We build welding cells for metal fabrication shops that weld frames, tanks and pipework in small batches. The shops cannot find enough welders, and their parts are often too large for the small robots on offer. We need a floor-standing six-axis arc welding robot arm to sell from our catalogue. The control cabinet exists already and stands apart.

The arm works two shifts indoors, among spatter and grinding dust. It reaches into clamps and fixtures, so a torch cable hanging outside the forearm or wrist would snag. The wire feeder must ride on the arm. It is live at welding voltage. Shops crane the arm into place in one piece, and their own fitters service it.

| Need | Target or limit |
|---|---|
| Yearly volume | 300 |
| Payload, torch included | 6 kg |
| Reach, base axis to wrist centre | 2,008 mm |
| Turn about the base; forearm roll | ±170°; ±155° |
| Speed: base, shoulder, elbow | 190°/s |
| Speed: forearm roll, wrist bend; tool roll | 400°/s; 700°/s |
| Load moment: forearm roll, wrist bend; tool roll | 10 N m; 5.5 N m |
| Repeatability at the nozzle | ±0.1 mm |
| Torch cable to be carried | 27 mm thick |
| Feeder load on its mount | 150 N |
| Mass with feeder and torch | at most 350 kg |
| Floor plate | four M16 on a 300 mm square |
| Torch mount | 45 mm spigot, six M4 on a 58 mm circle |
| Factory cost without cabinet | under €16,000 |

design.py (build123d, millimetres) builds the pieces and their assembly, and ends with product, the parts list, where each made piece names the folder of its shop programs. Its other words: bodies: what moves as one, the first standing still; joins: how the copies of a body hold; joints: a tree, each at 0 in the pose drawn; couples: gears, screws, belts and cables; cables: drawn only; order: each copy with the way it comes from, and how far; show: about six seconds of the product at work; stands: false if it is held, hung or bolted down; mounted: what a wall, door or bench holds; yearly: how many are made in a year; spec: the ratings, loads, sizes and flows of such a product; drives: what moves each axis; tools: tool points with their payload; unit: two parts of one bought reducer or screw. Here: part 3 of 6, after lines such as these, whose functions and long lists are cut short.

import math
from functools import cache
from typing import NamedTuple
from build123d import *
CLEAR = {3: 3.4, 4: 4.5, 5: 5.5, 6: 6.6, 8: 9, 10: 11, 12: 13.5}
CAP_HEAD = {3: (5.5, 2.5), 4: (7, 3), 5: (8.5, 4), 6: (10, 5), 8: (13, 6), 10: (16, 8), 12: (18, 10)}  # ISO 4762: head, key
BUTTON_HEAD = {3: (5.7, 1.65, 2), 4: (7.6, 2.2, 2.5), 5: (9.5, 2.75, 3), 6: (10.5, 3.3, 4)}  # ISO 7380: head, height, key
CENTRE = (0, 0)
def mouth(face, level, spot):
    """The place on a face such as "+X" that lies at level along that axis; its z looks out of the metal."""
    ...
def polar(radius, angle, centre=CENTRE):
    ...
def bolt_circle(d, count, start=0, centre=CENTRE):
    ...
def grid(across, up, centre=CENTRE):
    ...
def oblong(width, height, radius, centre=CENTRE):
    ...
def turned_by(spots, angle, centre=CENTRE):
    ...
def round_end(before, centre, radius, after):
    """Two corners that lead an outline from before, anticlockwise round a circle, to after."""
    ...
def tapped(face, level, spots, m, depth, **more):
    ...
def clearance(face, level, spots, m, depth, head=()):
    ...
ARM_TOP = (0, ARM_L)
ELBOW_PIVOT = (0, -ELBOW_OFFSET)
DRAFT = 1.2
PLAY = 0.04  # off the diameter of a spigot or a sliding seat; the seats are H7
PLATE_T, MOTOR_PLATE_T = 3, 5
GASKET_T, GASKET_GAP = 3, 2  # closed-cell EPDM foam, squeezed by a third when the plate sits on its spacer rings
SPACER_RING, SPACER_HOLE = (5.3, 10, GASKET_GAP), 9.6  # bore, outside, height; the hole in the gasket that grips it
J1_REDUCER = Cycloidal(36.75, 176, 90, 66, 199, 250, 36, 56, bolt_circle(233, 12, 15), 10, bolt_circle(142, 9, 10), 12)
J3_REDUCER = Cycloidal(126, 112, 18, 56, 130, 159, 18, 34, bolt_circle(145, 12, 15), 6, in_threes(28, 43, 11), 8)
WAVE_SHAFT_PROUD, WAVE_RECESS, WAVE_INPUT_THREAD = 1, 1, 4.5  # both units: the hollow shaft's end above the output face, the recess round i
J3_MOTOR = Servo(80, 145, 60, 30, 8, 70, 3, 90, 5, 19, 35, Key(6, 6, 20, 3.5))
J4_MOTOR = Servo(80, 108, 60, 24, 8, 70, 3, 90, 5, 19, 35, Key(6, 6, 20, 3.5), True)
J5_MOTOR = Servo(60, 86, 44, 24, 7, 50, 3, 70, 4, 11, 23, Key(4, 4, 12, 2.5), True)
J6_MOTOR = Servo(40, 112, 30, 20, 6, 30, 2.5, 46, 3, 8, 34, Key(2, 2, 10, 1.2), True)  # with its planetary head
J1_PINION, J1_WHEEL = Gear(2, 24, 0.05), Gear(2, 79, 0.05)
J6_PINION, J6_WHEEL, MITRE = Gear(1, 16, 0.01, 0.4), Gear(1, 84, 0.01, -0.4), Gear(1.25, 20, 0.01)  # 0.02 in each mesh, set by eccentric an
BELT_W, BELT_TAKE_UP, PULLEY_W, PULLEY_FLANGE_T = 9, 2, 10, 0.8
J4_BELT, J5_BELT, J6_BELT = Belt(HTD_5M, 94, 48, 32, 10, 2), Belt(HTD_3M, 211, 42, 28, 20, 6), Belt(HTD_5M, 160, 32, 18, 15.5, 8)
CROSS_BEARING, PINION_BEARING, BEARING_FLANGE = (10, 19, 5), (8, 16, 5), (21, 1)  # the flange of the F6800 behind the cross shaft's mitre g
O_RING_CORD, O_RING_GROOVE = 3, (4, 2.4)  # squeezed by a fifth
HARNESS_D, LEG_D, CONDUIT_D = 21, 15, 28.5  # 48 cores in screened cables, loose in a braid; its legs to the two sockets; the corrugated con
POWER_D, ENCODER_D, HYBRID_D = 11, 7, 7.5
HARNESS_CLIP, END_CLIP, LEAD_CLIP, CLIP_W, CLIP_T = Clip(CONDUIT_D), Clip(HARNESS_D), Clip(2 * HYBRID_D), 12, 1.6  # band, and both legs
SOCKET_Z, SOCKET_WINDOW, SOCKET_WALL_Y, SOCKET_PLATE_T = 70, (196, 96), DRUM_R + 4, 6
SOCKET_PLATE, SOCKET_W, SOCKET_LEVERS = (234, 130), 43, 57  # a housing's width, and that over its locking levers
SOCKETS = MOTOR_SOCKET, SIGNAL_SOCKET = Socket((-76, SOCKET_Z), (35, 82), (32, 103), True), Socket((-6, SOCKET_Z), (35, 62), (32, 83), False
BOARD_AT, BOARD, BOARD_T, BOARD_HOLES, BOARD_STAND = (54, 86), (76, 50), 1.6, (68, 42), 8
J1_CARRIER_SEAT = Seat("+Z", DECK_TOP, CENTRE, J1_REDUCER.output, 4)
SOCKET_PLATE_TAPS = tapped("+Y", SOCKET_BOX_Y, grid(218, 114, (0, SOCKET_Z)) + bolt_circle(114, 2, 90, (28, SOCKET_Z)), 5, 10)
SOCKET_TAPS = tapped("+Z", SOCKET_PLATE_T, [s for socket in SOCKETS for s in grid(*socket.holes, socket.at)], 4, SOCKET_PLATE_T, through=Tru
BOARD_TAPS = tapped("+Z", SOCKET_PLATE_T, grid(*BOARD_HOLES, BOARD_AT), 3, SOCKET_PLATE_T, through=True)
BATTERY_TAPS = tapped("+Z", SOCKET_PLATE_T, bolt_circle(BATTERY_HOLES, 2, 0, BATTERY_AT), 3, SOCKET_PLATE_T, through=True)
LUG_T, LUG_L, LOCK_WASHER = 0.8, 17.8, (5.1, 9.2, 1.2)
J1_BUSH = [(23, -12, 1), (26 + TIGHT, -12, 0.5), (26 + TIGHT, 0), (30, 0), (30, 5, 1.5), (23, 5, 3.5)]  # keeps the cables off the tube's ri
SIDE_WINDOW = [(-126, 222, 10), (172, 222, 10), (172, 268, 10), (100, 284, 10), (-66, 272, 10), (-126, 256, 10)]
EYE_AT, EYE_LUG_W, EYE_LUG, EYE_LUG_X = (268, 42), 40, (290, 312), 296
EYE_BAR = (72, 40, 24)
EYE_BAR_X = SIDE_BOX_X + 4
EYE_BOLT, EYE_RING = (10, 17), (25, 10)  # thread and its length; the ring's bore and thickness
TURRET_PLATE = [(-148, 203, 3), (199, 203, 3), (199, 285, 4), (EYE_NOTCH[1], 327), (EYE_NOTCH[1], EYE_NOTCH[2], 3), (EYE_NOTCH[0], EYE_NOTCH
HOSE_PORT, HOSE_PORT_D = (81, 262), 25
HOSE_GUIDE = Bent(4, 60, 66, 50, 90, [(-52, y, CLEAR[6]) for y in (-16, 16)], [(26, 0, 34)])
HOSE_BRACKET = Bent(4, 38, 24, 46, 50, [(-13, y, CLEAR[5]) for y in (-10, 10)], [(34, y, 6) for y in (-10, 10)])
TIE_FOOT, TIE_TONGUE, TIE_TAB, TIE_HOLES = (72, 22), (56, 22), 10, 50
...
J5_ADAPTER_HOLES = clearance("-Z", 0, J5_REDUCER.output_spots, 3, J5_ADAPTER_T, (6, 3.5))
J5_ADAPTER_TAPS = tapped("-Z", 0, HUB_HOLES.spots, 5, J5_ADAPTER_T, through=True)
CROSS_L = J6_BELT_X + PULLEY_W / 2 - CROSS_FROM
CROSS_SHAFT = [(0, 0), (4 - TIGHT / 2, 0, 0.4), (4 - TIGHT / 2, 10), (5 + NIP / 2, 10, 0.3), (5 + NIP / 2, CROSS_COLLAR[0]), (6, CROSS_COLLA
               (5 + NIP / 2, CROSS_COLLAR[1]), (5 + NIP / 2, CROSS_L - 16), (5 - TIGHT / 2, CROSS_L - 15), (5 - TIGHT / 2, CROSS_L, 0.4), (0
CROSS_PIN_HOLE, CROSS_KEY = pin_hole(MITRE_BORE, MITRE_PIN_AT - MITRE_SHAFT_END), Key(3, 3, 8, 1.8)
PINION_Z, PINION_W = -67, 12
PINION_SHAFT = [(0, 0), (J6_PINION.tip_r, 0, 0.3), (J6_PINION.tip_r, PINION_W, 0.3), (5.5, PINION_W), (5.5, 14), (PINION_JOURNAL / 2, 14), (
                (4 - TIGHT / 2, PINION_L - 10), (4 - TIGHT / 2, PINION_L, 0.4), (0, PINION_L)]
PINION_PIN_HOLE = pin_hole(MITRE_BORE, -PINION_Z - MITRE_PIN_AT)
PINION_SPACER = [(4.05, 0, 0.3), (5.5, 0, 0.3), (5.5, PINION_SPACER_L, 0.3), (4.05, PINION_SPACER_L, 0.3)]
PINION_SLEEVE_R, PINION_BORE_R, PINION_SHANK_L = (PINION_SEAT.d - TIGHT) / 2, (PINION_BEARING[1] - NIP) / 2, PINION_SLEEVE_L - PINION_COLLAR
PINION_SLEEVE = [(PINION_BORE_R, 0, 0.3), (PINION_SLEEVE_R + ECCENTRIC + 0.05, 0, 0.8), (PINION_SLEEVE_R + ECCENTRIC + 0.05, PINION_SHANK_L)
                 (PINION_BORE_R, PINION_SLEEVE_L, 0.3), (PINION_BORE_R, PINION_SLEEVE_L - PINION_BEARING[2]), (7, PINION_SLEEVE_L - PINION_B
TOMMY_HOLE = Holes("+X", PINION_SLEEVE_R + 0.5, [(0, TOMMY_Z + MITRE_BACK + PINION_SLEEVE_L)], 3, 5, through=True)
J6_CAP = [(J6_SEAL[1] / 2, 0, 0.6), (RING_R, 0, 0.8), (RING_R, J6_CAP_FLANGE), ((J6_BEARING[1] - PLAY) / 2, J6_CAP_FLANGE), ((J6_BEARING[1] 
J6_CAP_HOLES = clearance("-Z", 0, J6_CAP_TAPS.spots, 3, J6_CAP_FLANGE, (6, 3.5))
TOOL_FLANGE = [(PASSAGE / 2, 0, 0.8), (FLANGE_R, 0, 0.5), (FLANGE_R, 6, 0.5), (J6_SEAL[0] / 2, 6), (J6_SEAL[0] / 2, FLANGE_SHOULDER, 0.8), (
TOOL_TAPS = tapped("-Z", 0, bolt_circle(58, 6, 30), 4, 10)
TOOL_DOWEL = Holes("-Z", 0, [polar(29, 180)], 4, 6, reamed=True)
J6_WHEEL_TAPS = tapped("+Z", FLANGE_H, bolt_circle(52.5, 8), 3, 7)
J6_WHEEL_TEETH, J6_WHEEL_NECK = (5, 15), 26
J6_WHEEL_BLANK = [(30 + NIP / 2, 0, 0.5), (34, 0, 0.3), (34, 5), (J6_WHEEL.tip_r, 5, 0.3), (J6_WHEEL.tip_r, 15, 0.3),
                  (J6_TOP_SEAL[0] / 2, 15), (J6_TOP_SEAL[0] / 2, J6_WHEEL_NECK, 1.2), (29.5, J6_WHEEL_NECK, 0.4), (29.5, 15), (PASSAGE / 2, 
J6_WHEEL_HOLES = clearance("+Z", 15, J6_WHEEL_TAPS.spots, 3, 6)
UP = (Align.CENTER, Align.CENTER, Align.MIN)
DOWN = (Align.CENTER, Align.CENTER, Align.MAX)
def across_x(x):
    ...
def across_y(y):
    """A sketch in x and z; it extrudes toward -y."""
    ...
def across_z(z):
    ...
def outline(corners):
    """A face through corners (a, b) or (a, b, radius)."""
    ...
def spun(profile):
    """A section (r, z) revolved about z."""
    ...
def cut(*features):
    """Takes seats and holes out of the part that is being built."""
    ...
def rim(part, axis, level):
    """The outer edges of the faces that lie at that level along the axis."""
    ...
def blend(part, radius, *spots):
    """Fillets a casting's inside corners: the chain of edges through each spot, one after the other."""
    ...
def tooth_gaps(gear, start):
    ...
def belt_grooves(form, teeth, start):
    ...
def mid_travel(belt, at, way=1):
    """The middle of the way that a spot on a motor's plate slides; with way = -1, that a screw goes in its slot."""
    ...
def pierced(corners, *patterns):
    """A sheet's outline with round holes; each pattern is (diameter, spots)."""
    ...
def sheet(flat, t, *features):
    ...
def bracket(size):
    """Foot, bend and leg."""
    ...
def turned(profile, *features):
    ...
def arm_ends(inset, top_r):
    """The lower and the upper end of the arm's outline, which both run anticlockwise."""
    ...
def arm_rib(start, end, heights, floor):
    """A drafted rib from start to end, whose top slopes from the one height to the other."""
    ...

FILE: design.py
@cache
def lower_arm_outside():
    plan = outline(sum(arm_ends(0, ARM_TOP_R), []))
    with BuildPart() as beam:
        with BuildSketch(across_x(ARM_PARTING)):
            add(plan)
        extrude(amount=ARM_OUTER - ARM_PARTING + 5, taper=DRAFT)
        with BuildSketch(across_y(150)):
            add(outline(ARM_CROWN))
        extrude(amount=300, mode=Mode.INTERSECT)
        fillet([e for e in beam.edges() if e.bounding_box().min.X > ARM_PARTING + 1 and abs(e.tangent_at(0.5).Y) < 0.99], 7)
        with BuildSketch(across_x(ARM_PARTING)):
            add(plan)
        extrude(amount=ARM_INNER - ARM_PARTING, taper=DRAFT)
        fillet(rim(beam, Axis.X, ARM_INNER), 4)
    with BuildPart() as disc:
        with BuildSketch(across_x(ARM_PARTING)):
            Circle(ARM_DISC_R)
        extrude(amount=7, taper=DRAFT)
        fillet(rim(disc, Axis.X, ARM_PARTING + 7), 6)
        with BuildSketch(across_x(ARM_PARTING)):
            Circle(ARM_DISC_R)
        extrude(amount=ARM_HUB_X - ARM_PARTING, taper=DRAFT)
    with BuildPart() as arm:
        add(beam.part)
        add(disc.part)
        for x in (ARM_HUB_X, ARM_PARTING + 7):  # boss of the mastering pin
            with BuildSketch(across_x(ARM_PARTING)):
                with Locations(J2_MASTER_AT):
                    Circle(J2_MASTER_BOSS)
            extrude(amount=x - ARM_PARTING, taper=DRAFT)
        with BuildSketch(across_x(ARM_INNER + 2)):
            with Locations(ARM_TOP):
                Circle(ARM_TOP_R - 1)
        extrude(amount=ARM_HUB_X - ARM_INNER - 2, taper=DRAFT)
        for lug, top in ((J2_STOP_LUG, 181), (J2_REAR_LUG, 201), (ARM_FRONT_LUG, 148), (ARM_REAR_LUG, 128)):
            with BuildSketch(across_x(ARM_PARTING)):
                add(outline(lug))
            block = extrude(amount=top - ARM_PARTING, taper=DRAFT, mode=Mode.PRIVATE)
            add(block.fillet(1.2, rim(block, Axis.X, top)))
        with BuildSketch(Plane(Pos(ARM_PARTING, ARM_BOSS_Y, ARM_BOSS_Z) * Rot(0, 0, DRAFT) * across_y(0).location)):
            add(outline(ARM_BOSS))
        boss = extrude(amount=10, dir=(0, 1, 0), mode=Mode.PRIVATE)
        add(boss.fillet(2, boss.faces().sort_by(Axis.Y)[0].edges().sort_by(Axis.X)[1:]))
        for lug, under in ((ARM_FRONT_LUG, STRIKER_X + 3), (ARM_REAR_LUG, STRIKER_X + 3), (J3_STOP_LUG, ARM_HUB_X)):
            with BuildSketch(across_x(ARM_PARTING)):
                add(outline(lug))
            extrude(amount=under - ARM_PARTING, taper=DRAFT)
        low, high = arm_ends(ARM_WALL + 2, ARM_TOP_POCKET_R)
        half, off = ARM_HALF - ARM_WALL - 2, ARM_WEB_T / 2 + 2
        pockets = [(ARM_LOW_FLOOR, low + [(half, ARM_WEBS[0] - off, 8), (-half, ARM_WEBS[0] - off, 8)]),
                   (ARM_TOP_FLOOR, high + [(-half, ARM_WEBS[1] + off, 8), (half, ARM_WEBS[1] + off, 8)])]
        for floor, corners in pockets:
            with BuildSketch(across_x(floor)):
                add(outline(corners))
            room = extrude(amount=ARM_OUTER - floor + 2, taper=-DRAFT, mode=Mode.PRIVATE)
            add(room.fillet(4, rim(room, Axis.X, floor)), mode=Mode.SUBTRACT)
        blend(arm, 4, (130, 0, -102), (119, -33, 840))
        for root, (y, z), heights in ARM_FORKS:
            add([arm_rib(root, (side * y, z), heights, ARM_PARTING) for side in (-1, 1)])
        add(arm_rib((0, ARM_WEBS[1]), ARM_FORKS[1][0], (ARM_STEM_X, ARM_FORKS[1][2][0]), ARM_PARTING))
        with Locations(*(mouth("+X", ARM_PARTING, (side * ARM_FORK_FILL[0], ARM_FORK_FILL[1])) for side in (-1, 1))):
            Cone(7.5, 6, ARM_FORKS[0][2][1] - ARM_PARTING, align=UP)
        for screws in (J2_OUTPUT_HOLES, J3_OUTPUT_HOLES):  # a pad round each group
            with BuildSketch(across_x(screws.level - ARM_SCREW_PAD)):
                for k in (0, 3, 6):
                    add(Face(Wire.make_polygon(screws.spots[k:k + 3]).offset_2d(screws.head[0] / 2 + 3)))
            extrude(amount=ARM_SCREW_PAD, dir=(1, 0, 0), taper=10)
    return arm.part


@cache
def lower_arm_room():
    """The box's room, and the hand holes under the cover."""
    with BuildPart() as room:
        with BuildSketch(across_x(ARM_FLOOR)):
            add(outline(oblong(2 * (ARM_HALF - ARM_WALL), ARM_WEBS[1] - ARM_WEBS[0] - ARM_WEB_T, 8, (0, ARM_MIDDLE))))
        extrude(amount=ARM_OUTER - ARM_ROOF_T - ARM_FLOOR)
        fillet(rim(room, Axis.X, ARM_FLOOR) + rim(room, Axis.X, ARM_OUTER - ARM_ROOF_T), 4)
        with BuildSketch(across_x(ARM_OUTER)):
            with Locations(*ARM_HAND_HOLES):
                RectangleRounded(*ARM_HAND_HOLE, 12)
        extrude(amount=-ARM_ROOF_T)
        with Locations(mouth("+X", ARM_FLOOR, ARM_EARTH_TAP.spots[0])):
            Cone(10, 9, ARM_EARTH_TAP.level - ARM_FLOOR, align=UP, mode=Mode.SUBTRACT)
    return room.part

def make_lower_arm():
    with BuildPart() as arm:
        add(lower_arm_outside())
        add(lower_arm_room(), mode=Mode.SUBTRACT)
        cut(J2_FLANGE_ROOM, J2_CASE_ROOM, J2_OUTPUT_SEAT, J2_OUTPUT_HOLES, J3_FLANGE_ROOM, J3_CASE_ROOM, J3_OUTPUT_SEAT, J3_OUTPUT_HOLES)
        cut(J2_FACE_GROOVE, J3_FACE_GROOVE, *ARM_PORTS, ARM_TOOLING, ARM_COVER_TAPS, ARM_BOSS_TAP, ARM_WAYS, SWIVEL_TAPS, ARM_EARTH_TAP)
        cut(J2_REAR_TAP, J3_BUFFER_TAPS, *ARM_MASTERS)
    return arm.part


# ================================================================ elbow

@cache
def elbow_casting():
    with BuildPart() as web:
        with BuildSketch(across_x(J3_BARREL_FROM)):
            add(outline(ELBOW_WEB))
            with Locations(ELBOW_PIVOT):
                Circle(J3_BARREL_R)
        extrude(amount=J3_BARREL_TO - J3_BARREL_FROM - 2)
        with BuildSketch(across_x(J3_BARREL_FROM)):
            add(outline(ELBOW_WEB_POCKET))
        extrude(amount=52, mode=Mode.SUBTRACT)
    with BuildPart() as elbow:
        with BuildSketch(across_y(ELBOW_REAR)):
            Circle(ELBOW_R)
        extrude(amount=ELBOW_REAR - ELBOW_NOSE)
        fillet(rim(elbow, Axis.Y, ELBOW_REAR), 12)
        with BuildSketch(across_x(0)):
            add(outline(ELBOW_BOX))
        extrude(amount=ELBOW_X)
        add(web.part)
        with BuildSketch(across_x(J3_BARREL_TO)):
            with Locations(Location(ELBOW_PIVOT, J3_MASTER_ANGLE)):
                Circle(J3_BARREL_R - 1)
        extrude(amount=-4)
        with BuildSketch(across_x(J3_BARREL_FROM + 4)):  # the ridge and a second striker meet the arm's buffers
            for (r, angle), (*_, side) in zip(STRIKERS, J3_SEATS):
                add(outline(turned_by(oblong(*STRIKER, 3, (r, side * (STRIKER_FACE - STRIKER[1] / 2))), angle, ELBOW_PIVOT)))
        extrude(amount=STRIKER_X - J3_BARREL_FROM - 4)
        with BuildSketch(across_x(J3_BARREL_TO)):  # ear for the mastering pin
            with Locations(polar(J3_MASTER_R - 10, J3_MASTER_ANGLE, ELBOW_PIVOT)):
                SlotCenterToCenter(20, 20, rotation=J3_MASTER_ANGLE)
        extrude(amount=-J3_EAR_T)
        with BuildSketch(across_y(ELBOW_NOSE + 2)):  # J4 stop
            add(outline(J4_STOP_FOOT))
        extrude(amount=-J4_STOP_L)
        with BuildSketch(across_y(ELBOW_NOSE + 2)):
            add(outline(J4_STOP_LUG))
        extrude(amount=ELBOW_NOSE + 2 - J4_STOP_Y + J4_STOP_L / 2)
        with BuildSketch(across_x(J3_MOTOR_X)):  # motor pad
            with Locations(ELBOW_PIVOT):
                RectangleRounded(J3_MOTOR.frame + 2, J3_MOTOR.frame + 2, 6)
        extrude(amount=4)
        with BuildSketch(across_y(J4_PLATE_Y)):  # pad of the sliding plate
            with Locations(J4_BELT.motor):
                RectangleRounded(*J4_PAD, 4)
        extrude(amount=4)
        with BuildSketch(across_z(ELBOW_R - 6)):  # pads for the user's gear, and the raised panel between them
            with Locations(*ELBOW_PADS):
                RectangleRounded(62, 19, 3)
        extrude(amount=ELBOW_PAD_Z - ELBOW_R + 6)
        fillet(rim(elbow, Axis.Z, ELBOW_PAD_Z), 1.5)
        with BuildSketch(across_z(ELBOW_R - 2)):
            add(outline([(34, -216, 4), (148, -216, 28), (148, -160, 28), (34, -160, 4)]))
        extrude(amount=5)
        fillet(rim(elbow, Axis.Z, ELBOW_R + 3), 2)
        with BuildSketch(across_z(ELBOW_R - 14)):
            with Locations((70, ELBOW_REAR + 4)):
                RectangleRounded(54, 34, 5)
        lug = extrude(amount=17, mode=Mode.PRIVATE)
        add(lug.fillet(2, rim(lug, Axis.Z, ELBOW_R + 3)))
        with BuildSketch(across_y(ELBOW_FRONT + 2)):  # grease boss
            with Locations((104, -34)):
                Circle(11)
        extrude(amount=6)
        with BuildSketch(across_x(JUNCTION_X)):  # seat of the plug block
            with Locations(JUNCTION_AT):
                RectangleRounded(JUNCTION[0] + 4, JUNCTION[1] + 2, 6)
        extrude(amount=40)
        with BuildSketch(across_y(ELBOW_REAR - 14)):  # rooms
            Circle(ELBOW_R - ELBOW_WALL - 2)
        extrude(amount=ELBOW_REAR - 14 - J4_CASE_SEAT.floor, mode=Mode.SUBTRACT)
        with BuildSketch(across_x(ELBOW_R - 3)):
            add(outline(ELBOW_ROOM))
        extrude(amount=ELBOW_X - 13 - ELBOW_R + 3, mode=Mode.SUBTRACT)
        with BuildSketch(across_x(40)):
            with Locations((-163, 10)):
                RectangleRounded(66, 120, 8)
        extrude(amount=60, mode=Mode.SUBTRACT)
        with BuildSketch(across_x(ELBOW_X)):
            add(outline(ELBOW_WINDOW))
        extrude(amount=-20, mode=Mode.SUBTRACT)
        with BuildSketch(across_y(J4_PLATE_Y)):
            with Locations(J4_BELT.motor):
                RectangleRounded(J4_MOTOR.frame + 7, J4_MOTOR.frame + 3, 4)
        extrude(amount=20, mode=Mode.SUBTRACT)
        with BuildSketch(across_x(J3_ROOM_X)):
            with Locations(ELBOW_PIVOT):
                Circle(J3_REDUCER.body / 2 - 4)
        extrude(amount=J3_BARREL_TO - J3_ROOM_X, mode=Mode.SUBTRACT)
        blend(elbow, 3, (-84, -126, 0), (38, -61, -220), (185, -250, 9))  # inside
        blend(elbow, WEB_SIDE_BLEND, (J3_BARREL_FROM, -178, -91))
        blend(elbow, 3, (75, -257, 55), (148, -188, 93), (51, 29, -137), (51, -53, -290), (82, -147, -67))
        blend(elbow, 3, *((82, *polar(r - STRIKER[0] / 2, angle, ELBOW_PIVOT)) for r, angle in STRIKERS))
    return elbow.part


def make_elbow_housing():
    with BuildPart() as elbow:
        add(elbow_casting())
        cut(J3_FLANGE_SEAT, J3_CASE_SEAT, J3_CASE_TAPS, J3_MOTOR_SEAT, J3_SEAL_SEAT, J3_GEAR_WAY, J3_MOTOR_TAPS, J3_PORTS)
        cut(J4_FLANGE_SEAT, J4_CASE_SEAT, J4_CASE_TAPS, J4_BEARING_SEAT, J4_PLATE_TAPS, J4_COVER_TAPS, J4_COVER_END_TAP)
        cut(ELBOW_PAD_TAPS, FEEDER_PAD_TAPS, JUNCTION_TAPS, J4_LEAD_WAY, ELBOW_CLIP_TAPS, ELBOW_TIE_TAPS, ELBOW_PLATE_TAPS, J4_BUFFER_TAPS, *ELBOW_MASTERS)
    return elbow.part


# ================================================================ forearm

def j4_adapter_disc():
    """The round that covers the reducer, blended into the ears."""
    with BuildSketch() as disc:
        add(outline(REAR_FLANGE))
        Circle(J4_ADAPTER_DISC[0])
    return Face(disc.face().outer_wire().offset_2d(J4_ADAPTER_DISC[2]).offset_2d(-J4_ADAPTER_DISC[2]))


def make_j4_adapter():
    with BuildPart() as adapter:
        with BuildSketch(across_y(J4_ADAPTER_PILOT.level)):
            add(outline(REAR_FLANGE))
        extrude(amount=J4_ADAPTER_PILOT.level - TUBE_FROM)
        with BuildSketch(across_y(J4_ADAPTER_PILOT.level)):
            add(j4_adapter_disc())
        extrude(amount=J4_ADAPTER_DISC[1])
        with BuildSketch(across_y(TUBE_FROM)):
            Circle(TUBE_SPIGOT_D / 2)
        extrude(amount=TUBE_FROM - SLEEVE_SEAT.level)
        cut(J4_ADAPTER_PILOT, J4_ADAPTER_RELIEF, SLEEVE_SEAT, SLEEVE_WAY, LEAD_GUIDE_TAPS, J4_ADAPTER_HOLES, J4_ADAPTER_TAPS, J4_ADAPTER_DOWELS, J4_ADAPTER_MASTER)
    return adapter.part


def cover_sector(inner, outer, arc):
    return Face(Wire([Edge.make_three_point_arc(*(polar(r, a * arc / 2) for a in (-1, 0, 1))) for r in (inner, outer)]
                     + [Edge.make_line(polar(inner, a * arc / 2), polar(outer, a * arc / 2)) for a in (-1, 1)]))


@cache
def forearm_tube_casting():
    with BuildPart() as tube:
        with BuildSketch(across_y(TUBE_FROM)):
            Circle(TUBE_R)
        extrude(amount=TUBE_FROM - TUBE_TO)
        with BuildSketch(across_y(TUBE_FROM)):
            Circle(TUBE_COLLAR_R)
        extrude(amount=TUBE_FLANGE_T + 8)
        fillet(rim(tube, Axis.Y, TUBE_FROM - TUBE_FLANGE_T - 8), 4)
        with BuildSketch(across_y(TUBE_FROM)):
            add(outline(REAR_FLANGE))
        extrude(amount=TUBE_FLANGE_T)
        with BuildSketch(across_y(TUBE_TO + TUBE_FLANGE_T)):
            RectangleRounded(EAR_SPAN, EAR_SPAN, EAR_R)
        extrude(amount=TUBE_FLANGE_T)
        fillet(rim(tube, Axis.Y, TUBE_FROM - TUBE_FLANGE_T), 1.5)
        with BuildSketch(across_y(TUBE_FROM - TUBE_FLANGE_T)):
            with Locations(TUBE_MARK_AT):
                RectangleRounded(*TUBE_MARK, 2)
        extrude(amount=9)
        with BuildSketch(across_y(TUBE_FROM)):
            Circle(TUBE_BORE_R)
        extrude(amount=TUBE_FROM - TUBE_TO, mode=Mode.SUBTRACT)
        with BuildSketch(across_y(TUBE_COVERS[0] + TUBE_COVER_L / 2 + 1)):  # the covers' recess and the hand holes under them
            add(cover_sector(TUBE_R - TUBE_COVER_T, TUBE_R + 2, TUBE_COVER_ARC + 2))
        extrude(amount=TUBE_COVERS[0] - TUBE_COVERS[1] + TUBE_COVER_L + 2, dir=(0, -1, 0), mode=Mode.SUBTRACT)
        with BuildSketch(across_x(40)):
            with Locations(*((y, 0) for y in TUBE_COVERS)):
                RectangleRounded(100, 46, 15)
        extrude(amount=30, mode=Mode.SUBTRACT)
        blend(tube, 3, (-TUBE_R, TUBE_TO + TUBE_FLANGE_T, 0))
    return tube.part


def make_forearm_tube():
    with BuildPart() as tube:
        add(forearm_tube_casting())
        cut(TUBE_PILOT, TUBE_REAR_HOLES, TUBE_TAB_HOLE, TUBE_FRONT_HOLES, TUBE_DOWELS, TUBE_REAR_DOWELS, TUBE_COVER_TAPS, TUBE_PIN_WAY)
    return tube.part


@cache
def wrist_arm_casting():
    with BuildPart() as stub:  # carries the box, and is cut away below it for the torch cable
        with BuildSketch(across_y(WRIST_FLANGE_Y)):
            Circle(STUB_R)
        extrude(amount=170)
        with BuildSketch(across_x(-STUB_R)):
            add(outline(STUB_SIDE))
        extrude(amount=2 * STUB_R, mode=Mode.INTERSECT)
    with BuildPart() as arm:
        with BuildSketch(across_x(BOX_LEFT)):
            add(outline(side_arm(0)))
        extrude(amount=SEAM_X - BOX_LEFT)
        with BuildSketch(across_z(-60)):
            add(outline(WRIST_PLAN))
        extrude(amount=BOX_TOP + 62, mode=Mode.INTERSECT)
        fillet([e for e in arm.edges() if e.bounding_box().max.X < SIDE_ARM_X + 1 and e.center().Z > BOX_TOP - 30], 4)
        with BuildSketch(across_x(BOX_LEFT)):
            with Locations((260, BOX_UNDER - 30)):
                Rectangle(220, 60)
        extrude(amount=SIDE_ARM_X - 32 - BOX_LEFT, mode=Mode.SUBTRACT)
        with BuildSketch(across_x(SIDE_ARM_X)):
            Circle(WRIST_BARREL_R)
        barrel = extrude(amount=WRIST_BARREL_TO + 6 - SIDE_ARM_X, mode=Mode.PRIVATE)
        add(barrel.chamfer(7.5, None, rim(barrel, Axis.X, WRIST_BARREL_TO + 6)))
        with BuildSketch(across_x(WRIST_RIB[0])):
            add(cover_sector(WRIST_BARREL_R - 2, WRIST_BARREL_R + WRIST_RIB[2], WRIST_RIB_ARC[1] - WRIST_RIB_ARC[0]).rotate(Axis.Z, sum(WRIST_RIB_ARC) / 2))
        extrude(amount=WRIST_RIB[1], dir=(1, 0, 0))
        add(stub.part)
        with BuildSketch(across_y(WRIST_FLANGE_Y)):
            RectangleRounded(EAR_SPAN, EAR_SPAN, EAR_R)
        extrude(amount=WRIST_FLANGE_T)
        with BuildSketch(across_y(WRIST_FLANGE_Y)):  # rooms
            Circle(STUB_R - 10)
        extrude(amount=WRIST_FLANGE_Y - BOX_REAR, mode=Mode.SUBTRACT)
        with BuildSketch(across_y(BOX_REAR)):
            Circle(STUB_R - 10)
            with Locations((0, BOX_UNDER + 20)):
                Rectangle(100, 40, mode=Mode.SUBTRACT)
        extrude(amount=140, mode=Mode.SUBTRACT)
        with BuildSketch(across_x(BOX_LEFT + WRIST_WALL)):
            add(outline(oblong(BOX_REAR - BOX_FRONT - 2 * WRIST_WALL - 2, BOX_TOP - BOX_UNDER - 2 * WRIST_WALL - 1, 8, ((BOX_REAR + BOX_FRONT) / 2 + 1, (BOX_TOP + BOX_UNDER) / 2))))
        extrude(amount=BULKHEAD_X[0] - BOX_LEFT - WRIST_WALL, mode=Mode.SUBTRACT)
        with BuildSketch(across_y(WRIST_FLANGE_Y)):  # duct of the motors' leads, and the seat of their entry frame
            with Locations((DUCT_X, DUCT_Z[0] - 4)):
                RectangleRounded(DUCT_W + 8, BOX_UNDER + 8 - DUCT_Z[0], 6, align=(Align.CENTER, Align.MIN))
        extrude(amount=WRIST_FLANGE_Y - DUCT_FROM + 4)
        with BuildSketch(across_y(WRIST_FLANGE_Y)):
            with Locations(WRIST_ENTRY_AT):
                RectangleRounded(WRIST_ENTRY.size[0] + 6, WRIST_ENTRY.size[1] + 2, 6)
        extrude(amount=WRIST_FLANGE_Y - BOX_REAR)
        with BuildSketch(across_z(DUCT_Z[0])):
            with Locations((DUCT_X, DUCT_FROM)):
                RectangleRounded(DUCT_W, BOX_REAR - WRIST_WALL - 3 - DUCT_FROM, 6, align=(Align.CENTER, Align.MIN))
        extrude(amount=DUCT_Z[1] - DUCT_Z[0], mode=Mode.SUBTRACT)
        with BuildSketch(across_y(WRIST_FLANGE_Y)):
            with Locations(WRIST_ENTRY_AT):
                RectangleRounded(*WRIST_ENTRY.window, 6)
        extrude(amount=60, mode=Mode.SUBTRACT)
        with BuildSketch(across_x(SEAM_X)):
            add(outline(side_arm(WRIST_WALL)))
            with Locations(*WRIST_COVER_TAPS.spots):
                Circle(6, mode=Mode.SUBTRACT)
        extrude(amount=BULKHEAD_X[1] - SEAM_X, mode=Mode.SUBTRACT)
        with BuildSketch(across_x(BULKHEAD_X[1])):
            add(outline(side_arm(WRIST_WALL)))
            with Locations((100, 50)):
                Rectangle(170, 200, mode=Mode.INTERSECT)
            Circle(WRIST_BARREL_R - 4, mode=Mode.SUBTRACT)
            with Locations(*WRIST_COVER_TAPS.spots):
                Circle(6, mode=Mode.SUBTRACT)
        extrude(amount=WRIST_TOOLING.level - BULKHEAD_X[1], mode=Mode.SUBTRACT)
        with BuildSketch(across_x(BULKHEAD_X[1])):
            with Locations(MOTOR_PAD_AT):
                RectangleRounded(*MOTOR_PAD, 6)
        extrude(amount=MOTOR_PAD_X - BULKHEAD_X[1])
        with BuildSketch(across_x(BULKHEAD_X[0])):
            for belt, motor in ((J5_BELT, J5_MOTOR), (J6_BELT, J6_MOTOR)):
                with Locations(mid_travel(belt, belt.motor)):
                    RectangleRounded(motor.frame + belt.slacken + BELT_TAKE_UP + 3, motor.frame + 5, 4)
        extrude(amount=12, mode=Mode.SUBTRACT)
        blend(arm, 3, (-58, 368, 0), (0, 358, 58), (52, 272, 43), (-21, 294, 43), (-25, 274, 48), (90, 131, 103))
    return arm.part


def make_wrist_arm():
    with BuildPart() as arm:
        add(wrist_arm_casting())
        cut(J5_FLANGE_SEAT, J5_CASE_SEAT, J5_CASE_TAPS, WRIST_COVER_TAPS, J5_PLATE_TAPS, J6_PLATE_TAPS, WRIST_TOOLING, WRIST_FLANGE_TAPS, WRIST_DOWELS)
        cut(WRIST_ENTRY_TAPS, WRIST_ARM_MASTER)
    return arm.part


def cover_crown(under):
    start, end, _ = COVER_STEP
    corners = [(SEAM_X - 1, -60), (COVER_X - under, -60), (COVER_X - under, start, 30), (COVER_TOP - under, end, 30), (COVER_TOP - under, BOX_REAR + 2), (SEAM_X - 1, BOX_REAR + 2)]
    return Solid.extrude(across_z(-60) * outline(corners), (0, 0, BOX_TOP + 62))


@cache
def wrist_cover_outside():
    with BuildPart() as cover:
        with BuildSketch(across_x(SEAM_X)):
            add(outline(side_arm(0)))
        extrude(amount=COVER_TOP - SEAM_X + 2, taper=16)
        add(cover_crown(0), mode=Mode.INTERSECT)
        fillet([e for e in cover.edges() if e.bounding_box().min.X > COVER_X - 1 and e.bounding_box().size.Y > 0.1 or e.center().Y > BOX_REAR - 10 and e.center().X > COVER_X], 3)
        for at, way in zip(WRIST_COVER_HOLES.spots, COVER_NOTCH_WAYS):
            with BuildSketch(across_x(WRIST_COVER_HOLES.level)):
                with Locations(polar(8, way, at)):
                    SlotCenterToCenter(16, COVER_NOTCH_W, rotation=way)
            extrude(amount=COVER_TOP - SEAM_X, taper=-DRAFT, mode=Mode.SUBTRACT)
    return cover.part


@cache
def wrist_cover_room():
    with BuildPart() as room:
        with BuildSketch(across_x(SEAM_X)):
            add(outline(side_arm(WRIST_WALL)))
        extrude(amount=COVER_TOP - SEAM_X - 2, taper=15)
        add(cover_crown(COVER_WALL), mode=Mode.INTERSECT)
        add([mouth("+X", SEAM_X - 1, at) * Solid.make_cone(8, 9.5, 30) for at in WRIST_COVER_HOLES.spots], mode=Mode.SUBTRACT)
    return room.part


def make_wrist_cover():
    with BuildPart() as cover:
        add(wrist_cover_outside())
        add(wrist_cover_room(), mode=Mode.SUBTRACT)
        cut(WRIST_COVER_HOLES)
    return cover.part


# ================================================================ wrist

@cache
def wrist_housing_casting():
    with BuildPart() as housing:
        with BuildSketch(across_z(RING_STEP)):
            add(outline(RING_CHEEKS + round_end(RING_CHEEKS[1], CENTRE, RING_R, RING_CHEEKS[0])))
        extrude(amount=RING_TOP - RING_STEP)
        chamfer(rim(housing, Axis.Z, RING_TOP), 2)
        add(spun([(0, RING_UNDER), (RING_R, RING_UNDER), (RING_R, RING_STEP), (RIM_R, RING_STEP), (RIM_R, RIM_TOP, 1), (0, RIM_TOP)]))
        with BuildSketch(across_x(HUB_FROM)):
            Circle(HUB_R)
        hub = extrude(amount=HUB_TO - HUB_FROM, mode=Mode.PRIVATE)
        add(hub.fillet(4, rim(hub, Axis.X, HUB_FROM)))
        with BuildSketch(across_z(BULGE_UNDER)):  # the pinion's bulge
            with Locations((PINION_X, 0)):
                Circle(17)
        extrude(amount=50)
        with BuildSketch(across_x(HUB_TO)):  # ear for the mastering pin
            with Locations((J5_MASTER_R - 3, 0)):
                SlotCenterToCenter(6, 12)
        extrude(amount=-HUB_EAR_T)
        with BuildSketch(across_z(HUB_PAD_Z)):
            with Locations((PINION_X + 0.5, 0)):
                RectangleRounded(GEAR_CAP[0] + 1, GEAR_CAP[1] + 1, 5)
        extrude(amount=-14)
        add(spun([(0, RING_UNDER), (PASSAGE / 2 + 1, RING_UNDER), (PASSAGE / 2 + 1, -41), (HUB_FROM - 1, RIM_TOP - 3), (HUB_FROM - 1, RIM_TOP), (0, RIM_TOP)]), mode=Mode.SUBTRACT)
    return housing.part

def make_wrist_housing():
    with BuildPart() as housing:
        add(wrist_housing_casting())
        cut(J6_BEARING_SEAT, J6_GEAR_ROOM, J6_TOP_SEAL_SEAT, J6_CAP_TAPS, *J6_PORTS, HUB_SEAT, MITRE_ROOM, HUB_HOLES)
        cut(PINION_RELIEF, PINION_SEAT, PINION_ROOM, PINION_SLEEVE_TAP, GEAR_CAP_TAPS, *HAND_MASTERS)
        with BuildSketch(across_x(HUB_SEAT.floor)):  # the tommy bar's swing
            with Locations((ECCENTRIC, TOMMY_Z)):
                SlotOverall(*TOMMY_SLOT[:2])
        extrude(amount=-TOMMY_SLOT[2], mode=Mode.SUBTRACT)
    return housing.part


def belt_cover_shell(inset):
    with BuildPart() as shell:
        with BuildSketch(across_y(ELBOW_REAR)):
            add(outline(belt_cover_outline(inset)))
        extrude(amount=inset - J4_COVER_H, taper=1)
        start, angle = J4_COVER_SLOPE
        split(bisect_by=Plane((start, ELBOW_REAR + J4_COVER_H, 0), z_dir=(*polar(1, 90 - angle), 0)).offset(-inset), keep=Keep.BOTTOM)
        fillet([e for e in shell.edges() if e.bounding_box().min.Y > ELBOW_REAR + 1], 6 - inset)
    return shell.part


def make_j4_belt_cover():
    with BuildPart() as cover:
        add(belt_cover_shell(0))
        with Locations(*(mouth("+Y", ELBOW_REAR, at) for at in J4_COVER_HOLES.spots)):
            Cone(13, 12.8, J4_COVER_EAR, align=UP)
        add(belt_cover_shell(J4_COVER_WALL), mode=Mode.SUBTRACT)
        cut(J4_COVER_HOLES, J4_COVER_BORE, COVER_GUIDE_HOLES)
    return cover.part


# ================================================================ gears, shafts and rings

def geared(blank, gear, start, end):
    with BuildPart() as wheel:
        add(spun(blank))
        extrude(tooth_gaps(gear, start), amount=end - start, mode=Mode.SUBTRACT)
    return wheel.part


def make_j1_pinion():
    with BuildPart() as pinion:
        add(geared(J1_PINION_BLANK, J1_PINION, 0, J1_PINION_W))
        Box(J1_PINION_KEYWAY[1], J1_PINION_KEYWAY[0], J1_PINION_L, align=(Align.MIN, Align.CENTER, Align.MIN), mode=Mode.SUBTRACT)
        cut(J1_PINION_TAP)
    return pinion.part


def make_j1_centre_gear():
    with BuildPart() as wheel:
        add(geared(J1_WHEEL_BLANK, J1_WHEEL, *J1_WHEEL_TEETH))
        cut(J1_WHEEL_HOLES)
    return wheel.part


def grooved(blank, belt, holes):
    with BuildPart() as pulley:
        add(spun(blank))
        extrude(belt_grooves(belt.form, belt.driven, 0), amount=PULLEY_W, mode=Mode.SUBTRACT)
        cut(holes)
    return pulley.part


def make_j4_pulley():
    return grooved(J4_PULLEY, J4_BELT, J4_PULLEY_HOLES)


def make_j5_pulley(lip=J5_LIP_STAKED):
    return grooved(lip + J5_PULLEY, J5_BELT, J5_PULLEY_HOLES)


def make_j4_sleeve():
    return turned(SLEEVE)


def make_lead_guide():
    with BuildPart() as guide:
        add(spun(LEAD_GUIDE))
        fillet(guide.faces().sort_by(Axis.Z)[-1].inner_wires()[0].edges(), LEAD_GUIDE_BELL)
        cut(LEAD_GUIDE_HOLES)
    return guide.part


def make_j5_adapter():
    return turned(J5_ADAPTER, J5_ADAPTER_HOLES, J5_ADAPTER_TAPS)


def make_cross_shaft():
    with BuildPart() as shaft:
        add(spun(CROSS_SHAFT))
        add(make_key(CROSS_KEY, CROSS_BEARING[0], CROSS_L), mode=Mode.SUBTRACT)
        cut(CROSS_PIN_HOLE)
    return shaft.part


def make_pinion_shaft():
    with BuildPart() as shaft:
        add(geared(PINION_SHAFT, J6_PINION, 0, PINION_W))
        cut(PINION_PIN_HOLE)
    return shaft.part


def make_pinion_spacer():
    return turned(PINION_SPACER)


def make_pinion_sleeve():
    with BuildPart() as sleeve:
        add(spun(PINION_SLEEVE))
        with BuildSketch():  # the eccentric shank
            Circle(PINION_COLLAR[0])
            with Locations((0, ECCENTRIC)):
                Circle(PINION_SLEEVE_R, mode=Mode.SUBTRACT)
        extrude(amount=PINION_SHANK_L, mode=Mode.SUBTRACT)
        cut(TOMMY_HOLE)
    return sleeve.part


def make_j6_ring_gear():
    with BuildPart() as wheel:
        add(geared(J6_WHEEL_BLANK, J6_WHEEL, *J6_WHEEL_TEETH))
        cut(J6_WHEEL_HOLES)
    return wheel.part


def make_bearing_cap():
    return turned(J6_CAP, J6_CAP_HOLES)


def make_tool_flange():
    return turned(TOOL_FLANGE, TOOL_TAPS, TOOL_DOWEL, J6_WHEEL_TAPS)


# ================================================================ plates, gaskets and brackets

def socket_plate_flat():
    with BuildSketch() as flat:
        add(pierced(oblong(*SOCKET_PLATE, 5, (0, SOCKET_Z)), (CLEAR[5], SOCKET_PLATE_TAPS.spots)))
        for socket in SOCKETS:
            with Locations(socket.at):
                RectangleRounded(*socket.cut_out, 2, mode=Mode.SUBTRACT)
    return flat.sketch


def gasket_flat(plate, window, screws):
    with BuildSketch() as flat:
        add(pierced(plate, (SPACER_HOLE, screws)))
        add(outline(window), mode=Mode.SUBTRACT)
    return flat.sketch


def socket_gasket_flat():
    return gasket_flat(oblong(*SOCKET_PLATE, 5, (0, SOCKET_Z)), oblong(*SOCKET_WINDOW, 8, (0, SOCKET_Z)), SOCKET_PLATE_TAPS.spots)


def turret_plate_flat():
    return pierced(TURRET_PLATE, (CLEAR[5], TURRET_PLATE_TAPS.spots + TURRET_TIE_TAPS.spots), (HOSE_PORT_D, [HOSE_PORT]))


def turret_gasket_flat():
    return gasket_flat(TURRET_PLATE, SIDE_WINDOW, TURRET_PLATE_TAPS.spots + TURRET_TIE_TAPS.spots)


def elbow_plate_flat():
    return pierced(ELBOW_BOX, (CLEAR[4], ELBOW_PLATE_TAPS.spots), (CLEAR[5], ELBOW_TIE_TAPS.spots))


def elbow_gasket_flat():
    return gasket_flat(ELBOW_BOX, ELBOW_WINDOW, ELBOW_PLATE_TAPS.spots + ELBOW_TIE_TAPS.spots)


def hub_shim_flat():
    with BuildSketch() as flat:
        Circle(HUB_SHIM[1] / 2)
        Circle(HUB_SHIM[0] / 2, mode=Mode.SUBTRACT)
        with Locations(*HUB_HOLES.spots):
            Circle(HUB_HOLES.d / 2, mode=Mode.SUBTRACT)
    return flat.sketch


def arm_cover_flat():
    return pierced(oblong(*ARM_COVER, 8, (0, ARM_MIDDLE)), (CLEAR[4], ARM_COVER_TAPS.spots + HOLDER_SPOTS))


def gear_cap_flat():
    return pierced(oblong(*GEAR_CAP, 5, (PINION_X, 0)), (CLEAR[4], GEAR_CAP_TAPS.spots))


def feeder_bracket_flat():
    return pierced(FEEDER_BRACKET, (CLEAR[8], FEEDER_PAD_TAPS.spots), (FEEDER_BUSH_D + 0.3, FEEDER_SPOTS))


def motor_plate_flat(motor, belt, corners, slots, m):
    """A plate that centres the motor, and slides on its slots: in to let the belt over the pulley's flange, out to tension it."""
    with BuildSketch() as flat:
        add(pierced(corners, (motor.pilot + 0.4, [CENTRE])))
        with Locations(*(mid_travel(belt, at, -1) for at in slots)):
            SlotCenterToCenter(belt.slacken + BELT_TAKE_UP, CLEAR[m], mode=Mode.SUBTRACT)
    return flat.sketch


def motor_plate_taps(motor):
    return tapped("+Z", MOTOR_PLATE_T, motor.spots(), motor.m, MOTOR_PLATE_T, through=True)


def j4_motor_plate_flat():
    return motor_plate_flat(J4_MOTOR, J4_BELT, J4_PLATE, J4_PLATE_SPOTS, 5)


def j5_motor_plate_flat():
    return motor_plate_flat(J5_MOTOR, J5_BELT, J5_PLATE, J5_PLATE_SPOTS, 4)


def j6_motor_plate_flat():
    return motor_plate_flat(J6_MOTOR, J6_BELT, J6_PLATE, J6_PLATE_SPOTS, 4)


def tie_foot_flat():
    with BuildSketch() as flat:
        add(pierced(oblong(*TIE_FOOT, 4), (CLEAR[5], bolt_circle(TIE_HOLES, 2))))
        Rectangle(TIE_T + 0.2, TIE_TAB + 0.2, mode=Mode.SUBTRACT)
    return flat.sketch


def tie_tongue_flat():
    (length, width), tab = TIE_TONGUE, TIE_TAB / 2
    corners = [(0, -width / 2), (length, -width / 2, 4), (length, width / 2, 4), (0, width / 2), (0, tab), (0.5 - TIE_T, tab), (0.5 - TIE_T, -tab), (0, -tab)]
    return pierced(corners, (6, [(length - 12, 0), (length - 36, 0)]))


def make_socket_plate():
    return sheet(socket_plate_flat(), SOCKET_PLATE_T, SOCKET_TAPS, BOARD_TAPS, BATTERY_TAPS)


def make_socket_gasket():
    return sheet(socket_gasket_flat(), GASKET_T)


def make_hub_shim():
    return sheet(hub_shim_flat(), HUB_SHIM[2])


def make_turret_plate():
    return sheet(turret_plate_flat(), PLATE_T)


def make_turret_gasket():
    return sheet(turret_gasket_flat(), GASKET_T)


def make_elbow_plate():
    return sheet(elbow_plate_flat(), PLATE_T)


def make_elbow_gasket():
    return sheet(elbow_gasket_flat(), GASKET_T)


def make_arm_cover():
    return sheet(arm_cover_flat(), PLATE_T)


def make_gear_cap():
    return sheet(gear_cap_flat(), PLATE_T)


def make_feeder_bracket():
    return sheet(feeder_bracket_flat(), FEEDER_BRACKET_T)


def make_feeder_insulator():
    return sheet(outline(FEEDER_INSULATOR), FEEDER_INSULATOR_T, FEEDER_INSULATOR_HOLES)


def make_j4_motor_plate():
    return sheet(j4_motor_plate_flat(), MOTOR_PLATE_T, motor_plate_taps(J4_MOTOR))


def make_j5_motor_plate():
    return sheet(j5_motor_plate_flat(), MOTOR_PLATE_T, motor_plate_taps(J5_MOTOR))


def make_j6_motor_plate():
    return sheet(j6_motor_plate_flat(), MOTOR_PLATE_T, motor_plate_taps(J6_MOTOR))


def make_tie_foot():
    return sheet(tie_foot_flat(), TIE_T)


def make_tie_tongue():
    return sheet(tie_tongue_flat(), TIE_T)


def make_hose_guide():
    return bracket(HOSE_GUIDE)


def make_hose_bracket():
    return bracket(HOSE_BRACKET)


def make_hose_stay():
    return bracket(ELBOW_STAY)


def make_tube_cover():
    with BuildPart() as cover:
        with BuildSketch(across_y(TUBE_COVER_L / 2)):
            add(cover_sector(TUBE_R - TUBE_COVER_T, TUBE_R, TUBE_COVER_ARC))
        extrude(amount=TUBE_COVER_L, dir=(0, -1, 0))
        cut(clearance("+X", 0, tube_cover_spots(0, TUBE_R + 0.5), 4, 4))
    return cover.part


def make_eye_bar():
    with BuildPart() as bar:
        with Locations((EYE_BAR_X + EYE_BAR[0] / 2, EYE_AT[1])):
            Box(*EYE_BAR, align=UP)
        fillet(bar.edges().filter_by(Axis.Z), 3)
        cut(EYE_BAR_HOLES, EYE_TAP)
    return bar.part


def make_tie_block():
    with BuildPart() as block:
        Box(*TIE_FOOT, TIE_BLOCK_H, align=UP)
        fillet(block.edges().filter_by(Axis.Z), 4)
        cut(TIE_BLOCK_HOLES)
    return block.part


def make_hose_holder():
    """A foot, a post and a ring for the gas hose and the wire conduit."""
    with BuildPart() as holder:
        with BuildSketch():
            RectangleRounded(HOLDER_HOLES + 12, 30, 3)
        extrude(amount=HOLDER_FOOT)
        with BuildSketch():
            RectangleRounded(10, 22, 2)
        extrude(amount=HOLDER_RING[2] - 8)
        with BuildSketch(Plane(Pos(0, 0, HOLDER_RING[2]) * Rot(HOLDER_TILT + 90, 0, 0))):
            Circle(HOLDER_RING[0] / 2)
        extrude(amount=13, both=True)
        with BuildSketch(Plane(Pos(0, 0, HOLDER_RING[2]) * Rot(HOLDER_TILT + 90, 0, 0))):
            Circle(HOLDER_RING[1] / 2)
        extrude(amount=16, both=True, mode=Mode.SUBTRACT)
        cut(clearance("+Z", HOLDER_FOOT, bolt_circle(HOLDER_HOLES, 2), 4, HOLDER_FOOT))
    return holder.part


def make_battery_board():
    return sheet(pierced(oblong(*BOARD, 0), (3.2, grid(*BOARD_HOLES))), BOARD_T)


# ================================================================ bought: fasteners and standard parts

def hexagon_socket(across, top, depth):
    return Solid.extrude(Face(Wire.make_polygon([(*p, top) for p in bolt_circle(across / math.cos(math.pi / 6), 6)])), (0, 0, -depth))


@cache
def make_screw(standard, m, length):
    with BuildPart() as screw:
        if standard == "ISO4762":
            head, key = CAP_HEAD[m]
            add(spun([(0, -length), (m / 2, -length, 0.12 * m), (m / 2, 0), (head / 2, 0), (head / 2, m, 0.1 * m), (0, m)]))
            add(hexagon_socket(key, m, 0.55 * m), mode=Mode.SUBTRACT)
        elif standard == "ISO7380":
            head, height, key = BUTTON_HEAD[m]
            add(spun([(0, -length), (m / 2, -length, 0.12 * m), (m / 2, 0), (head / 2, 0), (head / 2, 0.15 * height), (0.42 * head, 0.55 * height), (0.24 * head, height), (0, height)]))
            add(hexagon_socket(key, height, 0.6 * height), mode=Mode.SUBTRACT)
        else:
            add(spun([(0, -length), (m / 2, -length, 0.12 * m), (m / 2, 0), (0, 0)]))
            add(hexagon_socket(m / 2, 0, 0.4 * length), mode=Mode.SUBTRACT)
    return screw.part


def make_dowel(d, length):
    return turned([(0, 0), (d / 2, 0, 0.08 * d), (d / 2, length, 0.08 * d), (0, length)])


def make_washer(size):
    bore, outside, t = size
    return turned([(bore / 2, 0), (outside / 2, 0), (outside / 2, t), (bore / 2, t)])


def make_lock_nut():
    with BuildPart() as nut:
        with BuildSketch():
            RegularPolygon(3.5, 6, major_radius=False)
        extrude(amount=3.2)
        Cylinder(3.2, 5, align=UP)
        Hole(2)
    return nut.part


def make_spring_pin():
    d, length = MITRE_PIN
    with BuildPart() as pin:
        add(spun([(0.3 * d, -length / 2), (d / 2, -length / 2, 0.25), (d / 2, length / 2, 0.25), (0.3 * d, length / 2)]))
        Box(0.3, d, length, align=(Align.CENTER, Align.MAX, Align.CENTER), mode=Mode.SUBTRACT)
    return pin.part


def make_key(size, shaft, end):
    """Lies on +x in a shaft that ends at z = end."""
    with BuildPart() as key:
        with BuildSketch(across_x(shaft / 2 - size.depth)):
            with Locations((0, size.middle(shaft, end))):
                SlotOverall(size.length, size.width, rotation=90)
        extrude(amount=size.height)
    return key.part


def make_motor_key(motor):
    return make_key(motor.key, motor.shaft, motor.shaft_l)


def raceway(r, width):
    return [(r, 0.25 * width), (r - 0.1 * width, 0.4 * width), (r - 0.1 * width, 0.6 * width), (r, 0.75 * width)]


def make_inner_ring(size, floating=False):
    """A floating bearing is drawn with its raceway, which alone keeps the outer ring in place."""
    bore, outside, width = size
    step = bore / 2 + 0.16 * (outside - bore)
    return turned([(bore / 2, 0, 0.2), (step, 0), *raceway(step, width) * floating, (step, width), (bore / 2, width, 0.2)])


def make_outer_ring(size, floating=False):
    """With its rolling elements and shields, which stand back from the faces."""
    bore, outside, width = size
    inner, step = bore / 2 + 0.16 * (outside - bore) + 0.05, outside / 2 - 0.14 * (outside - bore)
    return turned([(inner, 0.4), (step, 0.4), (step, 0), (outside / 2, 0, 0.3), (outside / 2, width, 0.3), (step, width), (step, width - 0.4), (inner, width - 0.4),
                   *raceway(inner, width)[::-1] * floating])


def make_flanged_ring(size, flange):
    with BuildPart() as ring:
        add(make_outer_ring(size))
        add(make_washer((size[1] - 1, *flange)))
    return ring.part


def make_lip_seal(size):
    """Its air side is z = 0."""
    shaft, outside, width = size[0] / 2, size[1] / 2, size[2]
    return turned([(shaft + 1, 0), (outside, 0, 0.4), (outside, width, 0.3), (outside - 1.5, width), (outside - 1.5, 1.5), (shaft + 2.5, 1.5), (shaft + 2.5, width - 1.5), (shaft + 0.8, width - 1.5), (shaft - 0.15, width - 3), (shaft + 1, width - 4.5)])


def make_v_ring():
    """Its bore is stretched over the sleeve, and its lip is bent back by the cover."""
    r = SLEEVE_R - 0.8
    return turned([(r, 0), (r + 4.7, 0), (r + 4.7, 3), (r + 2.3, 3.6), (r + 5.7, V_RING_H - 0.2), (r + 5.2, V_RING_H + 0.3), (r + 1, 4), (r, 4)])


def case_ring_bore(reducer):
    return reducer.body - 2 * O_RING_GROOVE[1]


def make_o_ring(bore):
    with BuildPart() as ring:
        Torus((bore + O_RING_CORD) / 2, O_RING_CORD / 2)
    return ring.part


def make_port_plug(d):
    with BuildPart() as plug:
        add(spun([(0, -8), (d / 2, -8, 0.6), (d / 2, 0, 0.4), (0, 0)]))
        add(hexagon_socket(d / 2, 0, 4), mode=Mode.SUBTRACT)
    return plug.part


def make_entry_frame(entry):
    """Both halves with their grommets."""
    length, width, height = entry.size
    with BuildPart() as frame:
        with BuildSketch():
            RectangleRounded(length, width, entry.corner)
            for x, d in entry.lanes:
                with Locations((x, 0)):
                    Circle(d / 2 + 0.1, mode=Mode.SUBTRACT)
        extrude(amount=height)
        cut(clearance("+Z", height, entry.spots, entry.m, height))
    return frame.part


def make_conduit_holder():
    """Both halves; the conduit's end swivels in them, and a grommet grips the harness."""
    outside, height, flange = SWIVEL
    with BuildPart() as holder:
        with BuildSketch():
            RectangleRounded(SWIVEL_HOLES + 14, ARM_WAYS.d + 10, 16)
        extrude(amount=flange)
        Cylinder(outside / 2, 2 * height, rotation=(SWIVEL_TILT, 0, 0))
        split(bisect_by=Plane.XY)
        with Locations(Rot(SWIVEL_TILT, 0, 0) * Pos(0, 0, height)):
            CounterBoreHole(HARNESS_D / 2 + 0.1, CONDUIT_D / 2 + 0.1, height / 2)
        cut(clearance("+Z", flange, bolt_circle(SWIVEL_HOLES, 2), 5, flange))
    return holder.part

def make_lead_clamp():
    """A split block; the leads run along y."""
    with BuildPart() as clamp:
        Box(*LEAD_CLAMP, align=UP)
        fillet(clamp.edges().filter_by(Axis.Z), 3)
        with BuildSketch(Plane.XZ):
            for x, z, d in LEAD_CLAMP_WAYS:
                with Locations((x, z)):
                    Circle(d / 2 + 0.1)
        extrude(amount=LEAD_CLAMP[1], both=True, mode=Mode.SUBTRACT)
        cut(clearance("+Z", LEAD_CLAMP[2], bolt_circle(LEAD_CLAMP_HOLES, 2), 5, LEAD_CLAMP[2]))
    return clamp.part


def make_clip(size):
    """Its screw is the z axis; the cable runs along y."""
    with BuildPart() as clip:
        with BuildSketch(Plane.XZ):
            with Locations((-size.reach, 0)):
                Rectangle(size.reach + CLIP_W / 2, CLIP_T, align=(Align.MIN, Align.MIN))
            with Locations((-size.reach, size.radius + 0.05)):
                Circle(size.radius)
                Circle(size.bore / 2 + 0.1, mode=Mode.SUBTRACT)
        extrude(amount=CLIP_W / 2, both=True)
        Hole(2.65)
    return clip.part


def make_tube_bush():
    return turned(J1_BUSH)


def make_feeder_bush():
    return turned(FEEDER_BUSH)


def make_earth_lug():
    with BuildPart() as lug:
        with BuildSketch():
            Circle(4.75)
            Rectangle(9, 3.4, align=(Align.MIN, Align.CENTER))
            Circle(2.65, mode=Mode.SUBTRACT)
        extrude(amount=LUG_T)
        with BuildSketch(across_x(LUG_L)):
            with Locations((0, 2.5)):
                Circle(2.45)
        extrude(amount=-10.5)
    return lug.part


def make_buffer(d, height, m, stud):
    return turned([(0, -stud), (m / 2, -stud, 0.6), (m / 2, 0), (d / 2, 0), (d / 2, height, 1.5), (0, height)])


def make_hole_plug():
    r = HOSE_PORT_D / 2
    return turned([(0, -PLATE_T - 3), (r - 0.5, -PLATE_T - 3), (r + 0.5, -PLATE_T), (r - 0.1, -PLATE_T), (r - 0.1, 0), (r + 3, 0), (r + 3, 14, 2), (0, 14)])


def make_eye_bolt():
    """DIN 580."""
    (m, length), (bore, thick) = EYE_BOLT, EYE_RING
    with BuildPart() as eye:
        add(spun([(0, -length), (m / 2, -length, 1), (m / 2, 0), (bore / 2, 0), (bore / 2, 0.4 * thick), (0.7 * thick, 0.8 * thick), (0, 0.8 * thick)]))
        with Locations(Pos(0, 0, bore / 2 + thick + 0.1) * Rot(90, 0, 0)):
            Torus((bore + thick) / 2, thick / 2)
    return eye.part


def make_standoff():
    with BuildPart() as standoff:
        with BuildSketch():
            RegularPolygon(2.75, 6, major_radius=False)
        extrude(amount=BOARD_STAND)
        Cylinder(1.5, 6, align=DOWN)
        with Locations((0, 0, BOARD_STAND)):
            Hole(1.5, 6)
    return standoff.part


# ================================================================ bought: drives

def make_cycloidal_case(r):
    groove = r.flange_to + 5
    with BuildPart() as case:
        add(spun([(r.output / 2 + 0.5, 6), (r.body / 2, 6, 1), (r.body / 2, r.flange_from), (r.flange / 2, r.flange_from, 1), (r.flange / 2, r.flange_to, 1), (r.body / 2 - PLAY / 2, r.flange_to),
                  (r.body / 2 - PLAY / 2, groove - O_RING_GROOVE[0] / 2), (r.body / 2 - O_RING_GROOVE[1], groove - O_RING_GROOVE[0] / 2), (r.body / 2 - O_RING_GROOVE[1], groove + O_RING_GROOVE[0] / 2),
                  (r.body / 2 - PLAY / 2, groove + O_RING_GROOVE[0] / 2), (r.body / 2 - PLAY / 2, r.length, 1), (r.output / 2 + 0.5, r.length), (r.output / 2 + 0.1, r.length - 1), (r.output / 2 + 0.1, 7)]))
        cut(clearance("-Z", r.flange_from, r.case_spots, r.case_m, r.flange_to - r.flange_from))
    return case.part


def carrier_taps(r):
    return tapped("-Z", 0, r.output_spots, r.output_m, 2 * r.output_m + 2)


def make_cycloidal_carrier(r, gear=None):
    """Output flange, crankshafts and lobed discs in one; the input gear's sleeve reaches into its back."""
    back = [(gear.sleeve / 2 + 1, r.length), (gear.sleeve / 2 + 1, r.length - gear.reach), (r.bore / 2, r.length - gear.reach)] if gear else [(r.bore / 2, r.length)]
    return turned([(r.bore / 2, 0, 1), (r.output / 2 - PLAY / 2, 0, 1), (r.output / 2 - PLAY / 2, r.length), *back], carrier_taps(r))


def make_j1_input():
    top = J1_WHEEL_Z - J1_CARRIER_SEAT.floor
    return turned([(32, 30), (J1_REDUCER.bore / 2 - 0.1, 30), (J1_REDUCER.bore / 2 - 0.1, top - 10), (59, top - 10), (59, top), (36 - PLAY / 2, top), (36 - PLAY / 2, top + 4, 0.5), (32, top + 4)], J1_INPUT_TAPS)


def make_input_gear(motor, reducer, size):
    """Drawn on its motor's shaft: a keyed sleeve for the lip seal, and a stem with the pinion."""
    end, (sleeve, start, stem, m, _) = motor.shaft_l, size
    with BuildPart() as gear:
        add(spun([(motor.shaft / 2, start, 0.5), (sleeve / 2, start, 1), (sleeve / 2, end + 6, 1), (reducer.bore / 2 - 0.1, end + 6), (reducer.bore / 2 - 0.1, end + stem, 1), (CLEAR[m] / 2, end + stem), (CLEAR[m] / 2, end), (motor.shaft / 2, end)]))
        with Locations((0, 0, start)):
            Box(motor.key.top(motor.shaft) + 0.3, motor.key.width, end - start, align=(Align.MIN, Align.CENTER, Align.MIN), mode=Mode.SUBTRACT)
    return gear.part


def make_strain_wave_housing(r):
    with BuildPart() as case:
        add(spun([(r.shaft / 2 + 0.1, -r.depth), (r.body / 2 - PLAY / 2, -r.depth, 0.8), (r.body / 2 - PLAY / 2, 0), (r.flange / 2, 0), (r.flange / 2, r.flange_t), (r.body / 2, r.flange_t),
                  (r.body / 2, r.output_z - 1, 0.8), (r.output / 2 + 0.1, r.output_z - 1), (r.output / 2 + 0.1, 2), (r.shaft / 2 + 0.1, 2)]))
        cut(clearance("+Z", r.flange_t, r.case_spots, r.case_m, r.flange_t))
    return case.part


def output_taps(r):
    return tapped("+Z", r.output_z, r.output_spots, r.output_m, 1.5 * r.output_m)


def input_taps(r):
    return tapped("-Z", r.input_z, r.input_spots, r.input_m, WAVE_INPUT_THREAD)


def make_strain_wave_output(r):
    seal, out = r.shaft / 2 + 2.5, r.output / 2 - PLAY / 2
    return turned([(r.shaft / 2 + 0.45, 2.3), (out, 2.3, 0.5), (out, r.output_z, 0.3), (seal, r.output_z), (seal, r.output_z - WAVE_RECESS), (r.shaft / 2 + 0.45, r.output_z - WAVE_RECESS)], output_taps(r))


def make_strain_wave_input(r):
    end, top = r.input / 2 - PLAY / 2, r.output_z + WAVE_SHAFT_PROUD
    return turned([(r.bore / 2, r.input_z), (end, r.input_z, 0.3), (end, -r.depth - 0.4), (r.shaft / 2, -r.depth - 0.4), (r.shaft / 2, top, 0.5), (r.bore / 2, top, 0.5)], input_taps(r))


def servo_plugs(motor):
    """Where the power and the encoder plug end, on the motor's -y side, or where the one flying lead leaves, beside the encoder's cap."""
    if motor.flying_lead:
        return 2 * [(0, -(motor.cap + HYBRID_D + 1) / 2, -motor.length)]
    return [(0, -motor.frame * 0.83, -motor.length * 0.74), (0, -motor.frame / 2 - 12, -motor.length - motor.cap_l * 0.4)]
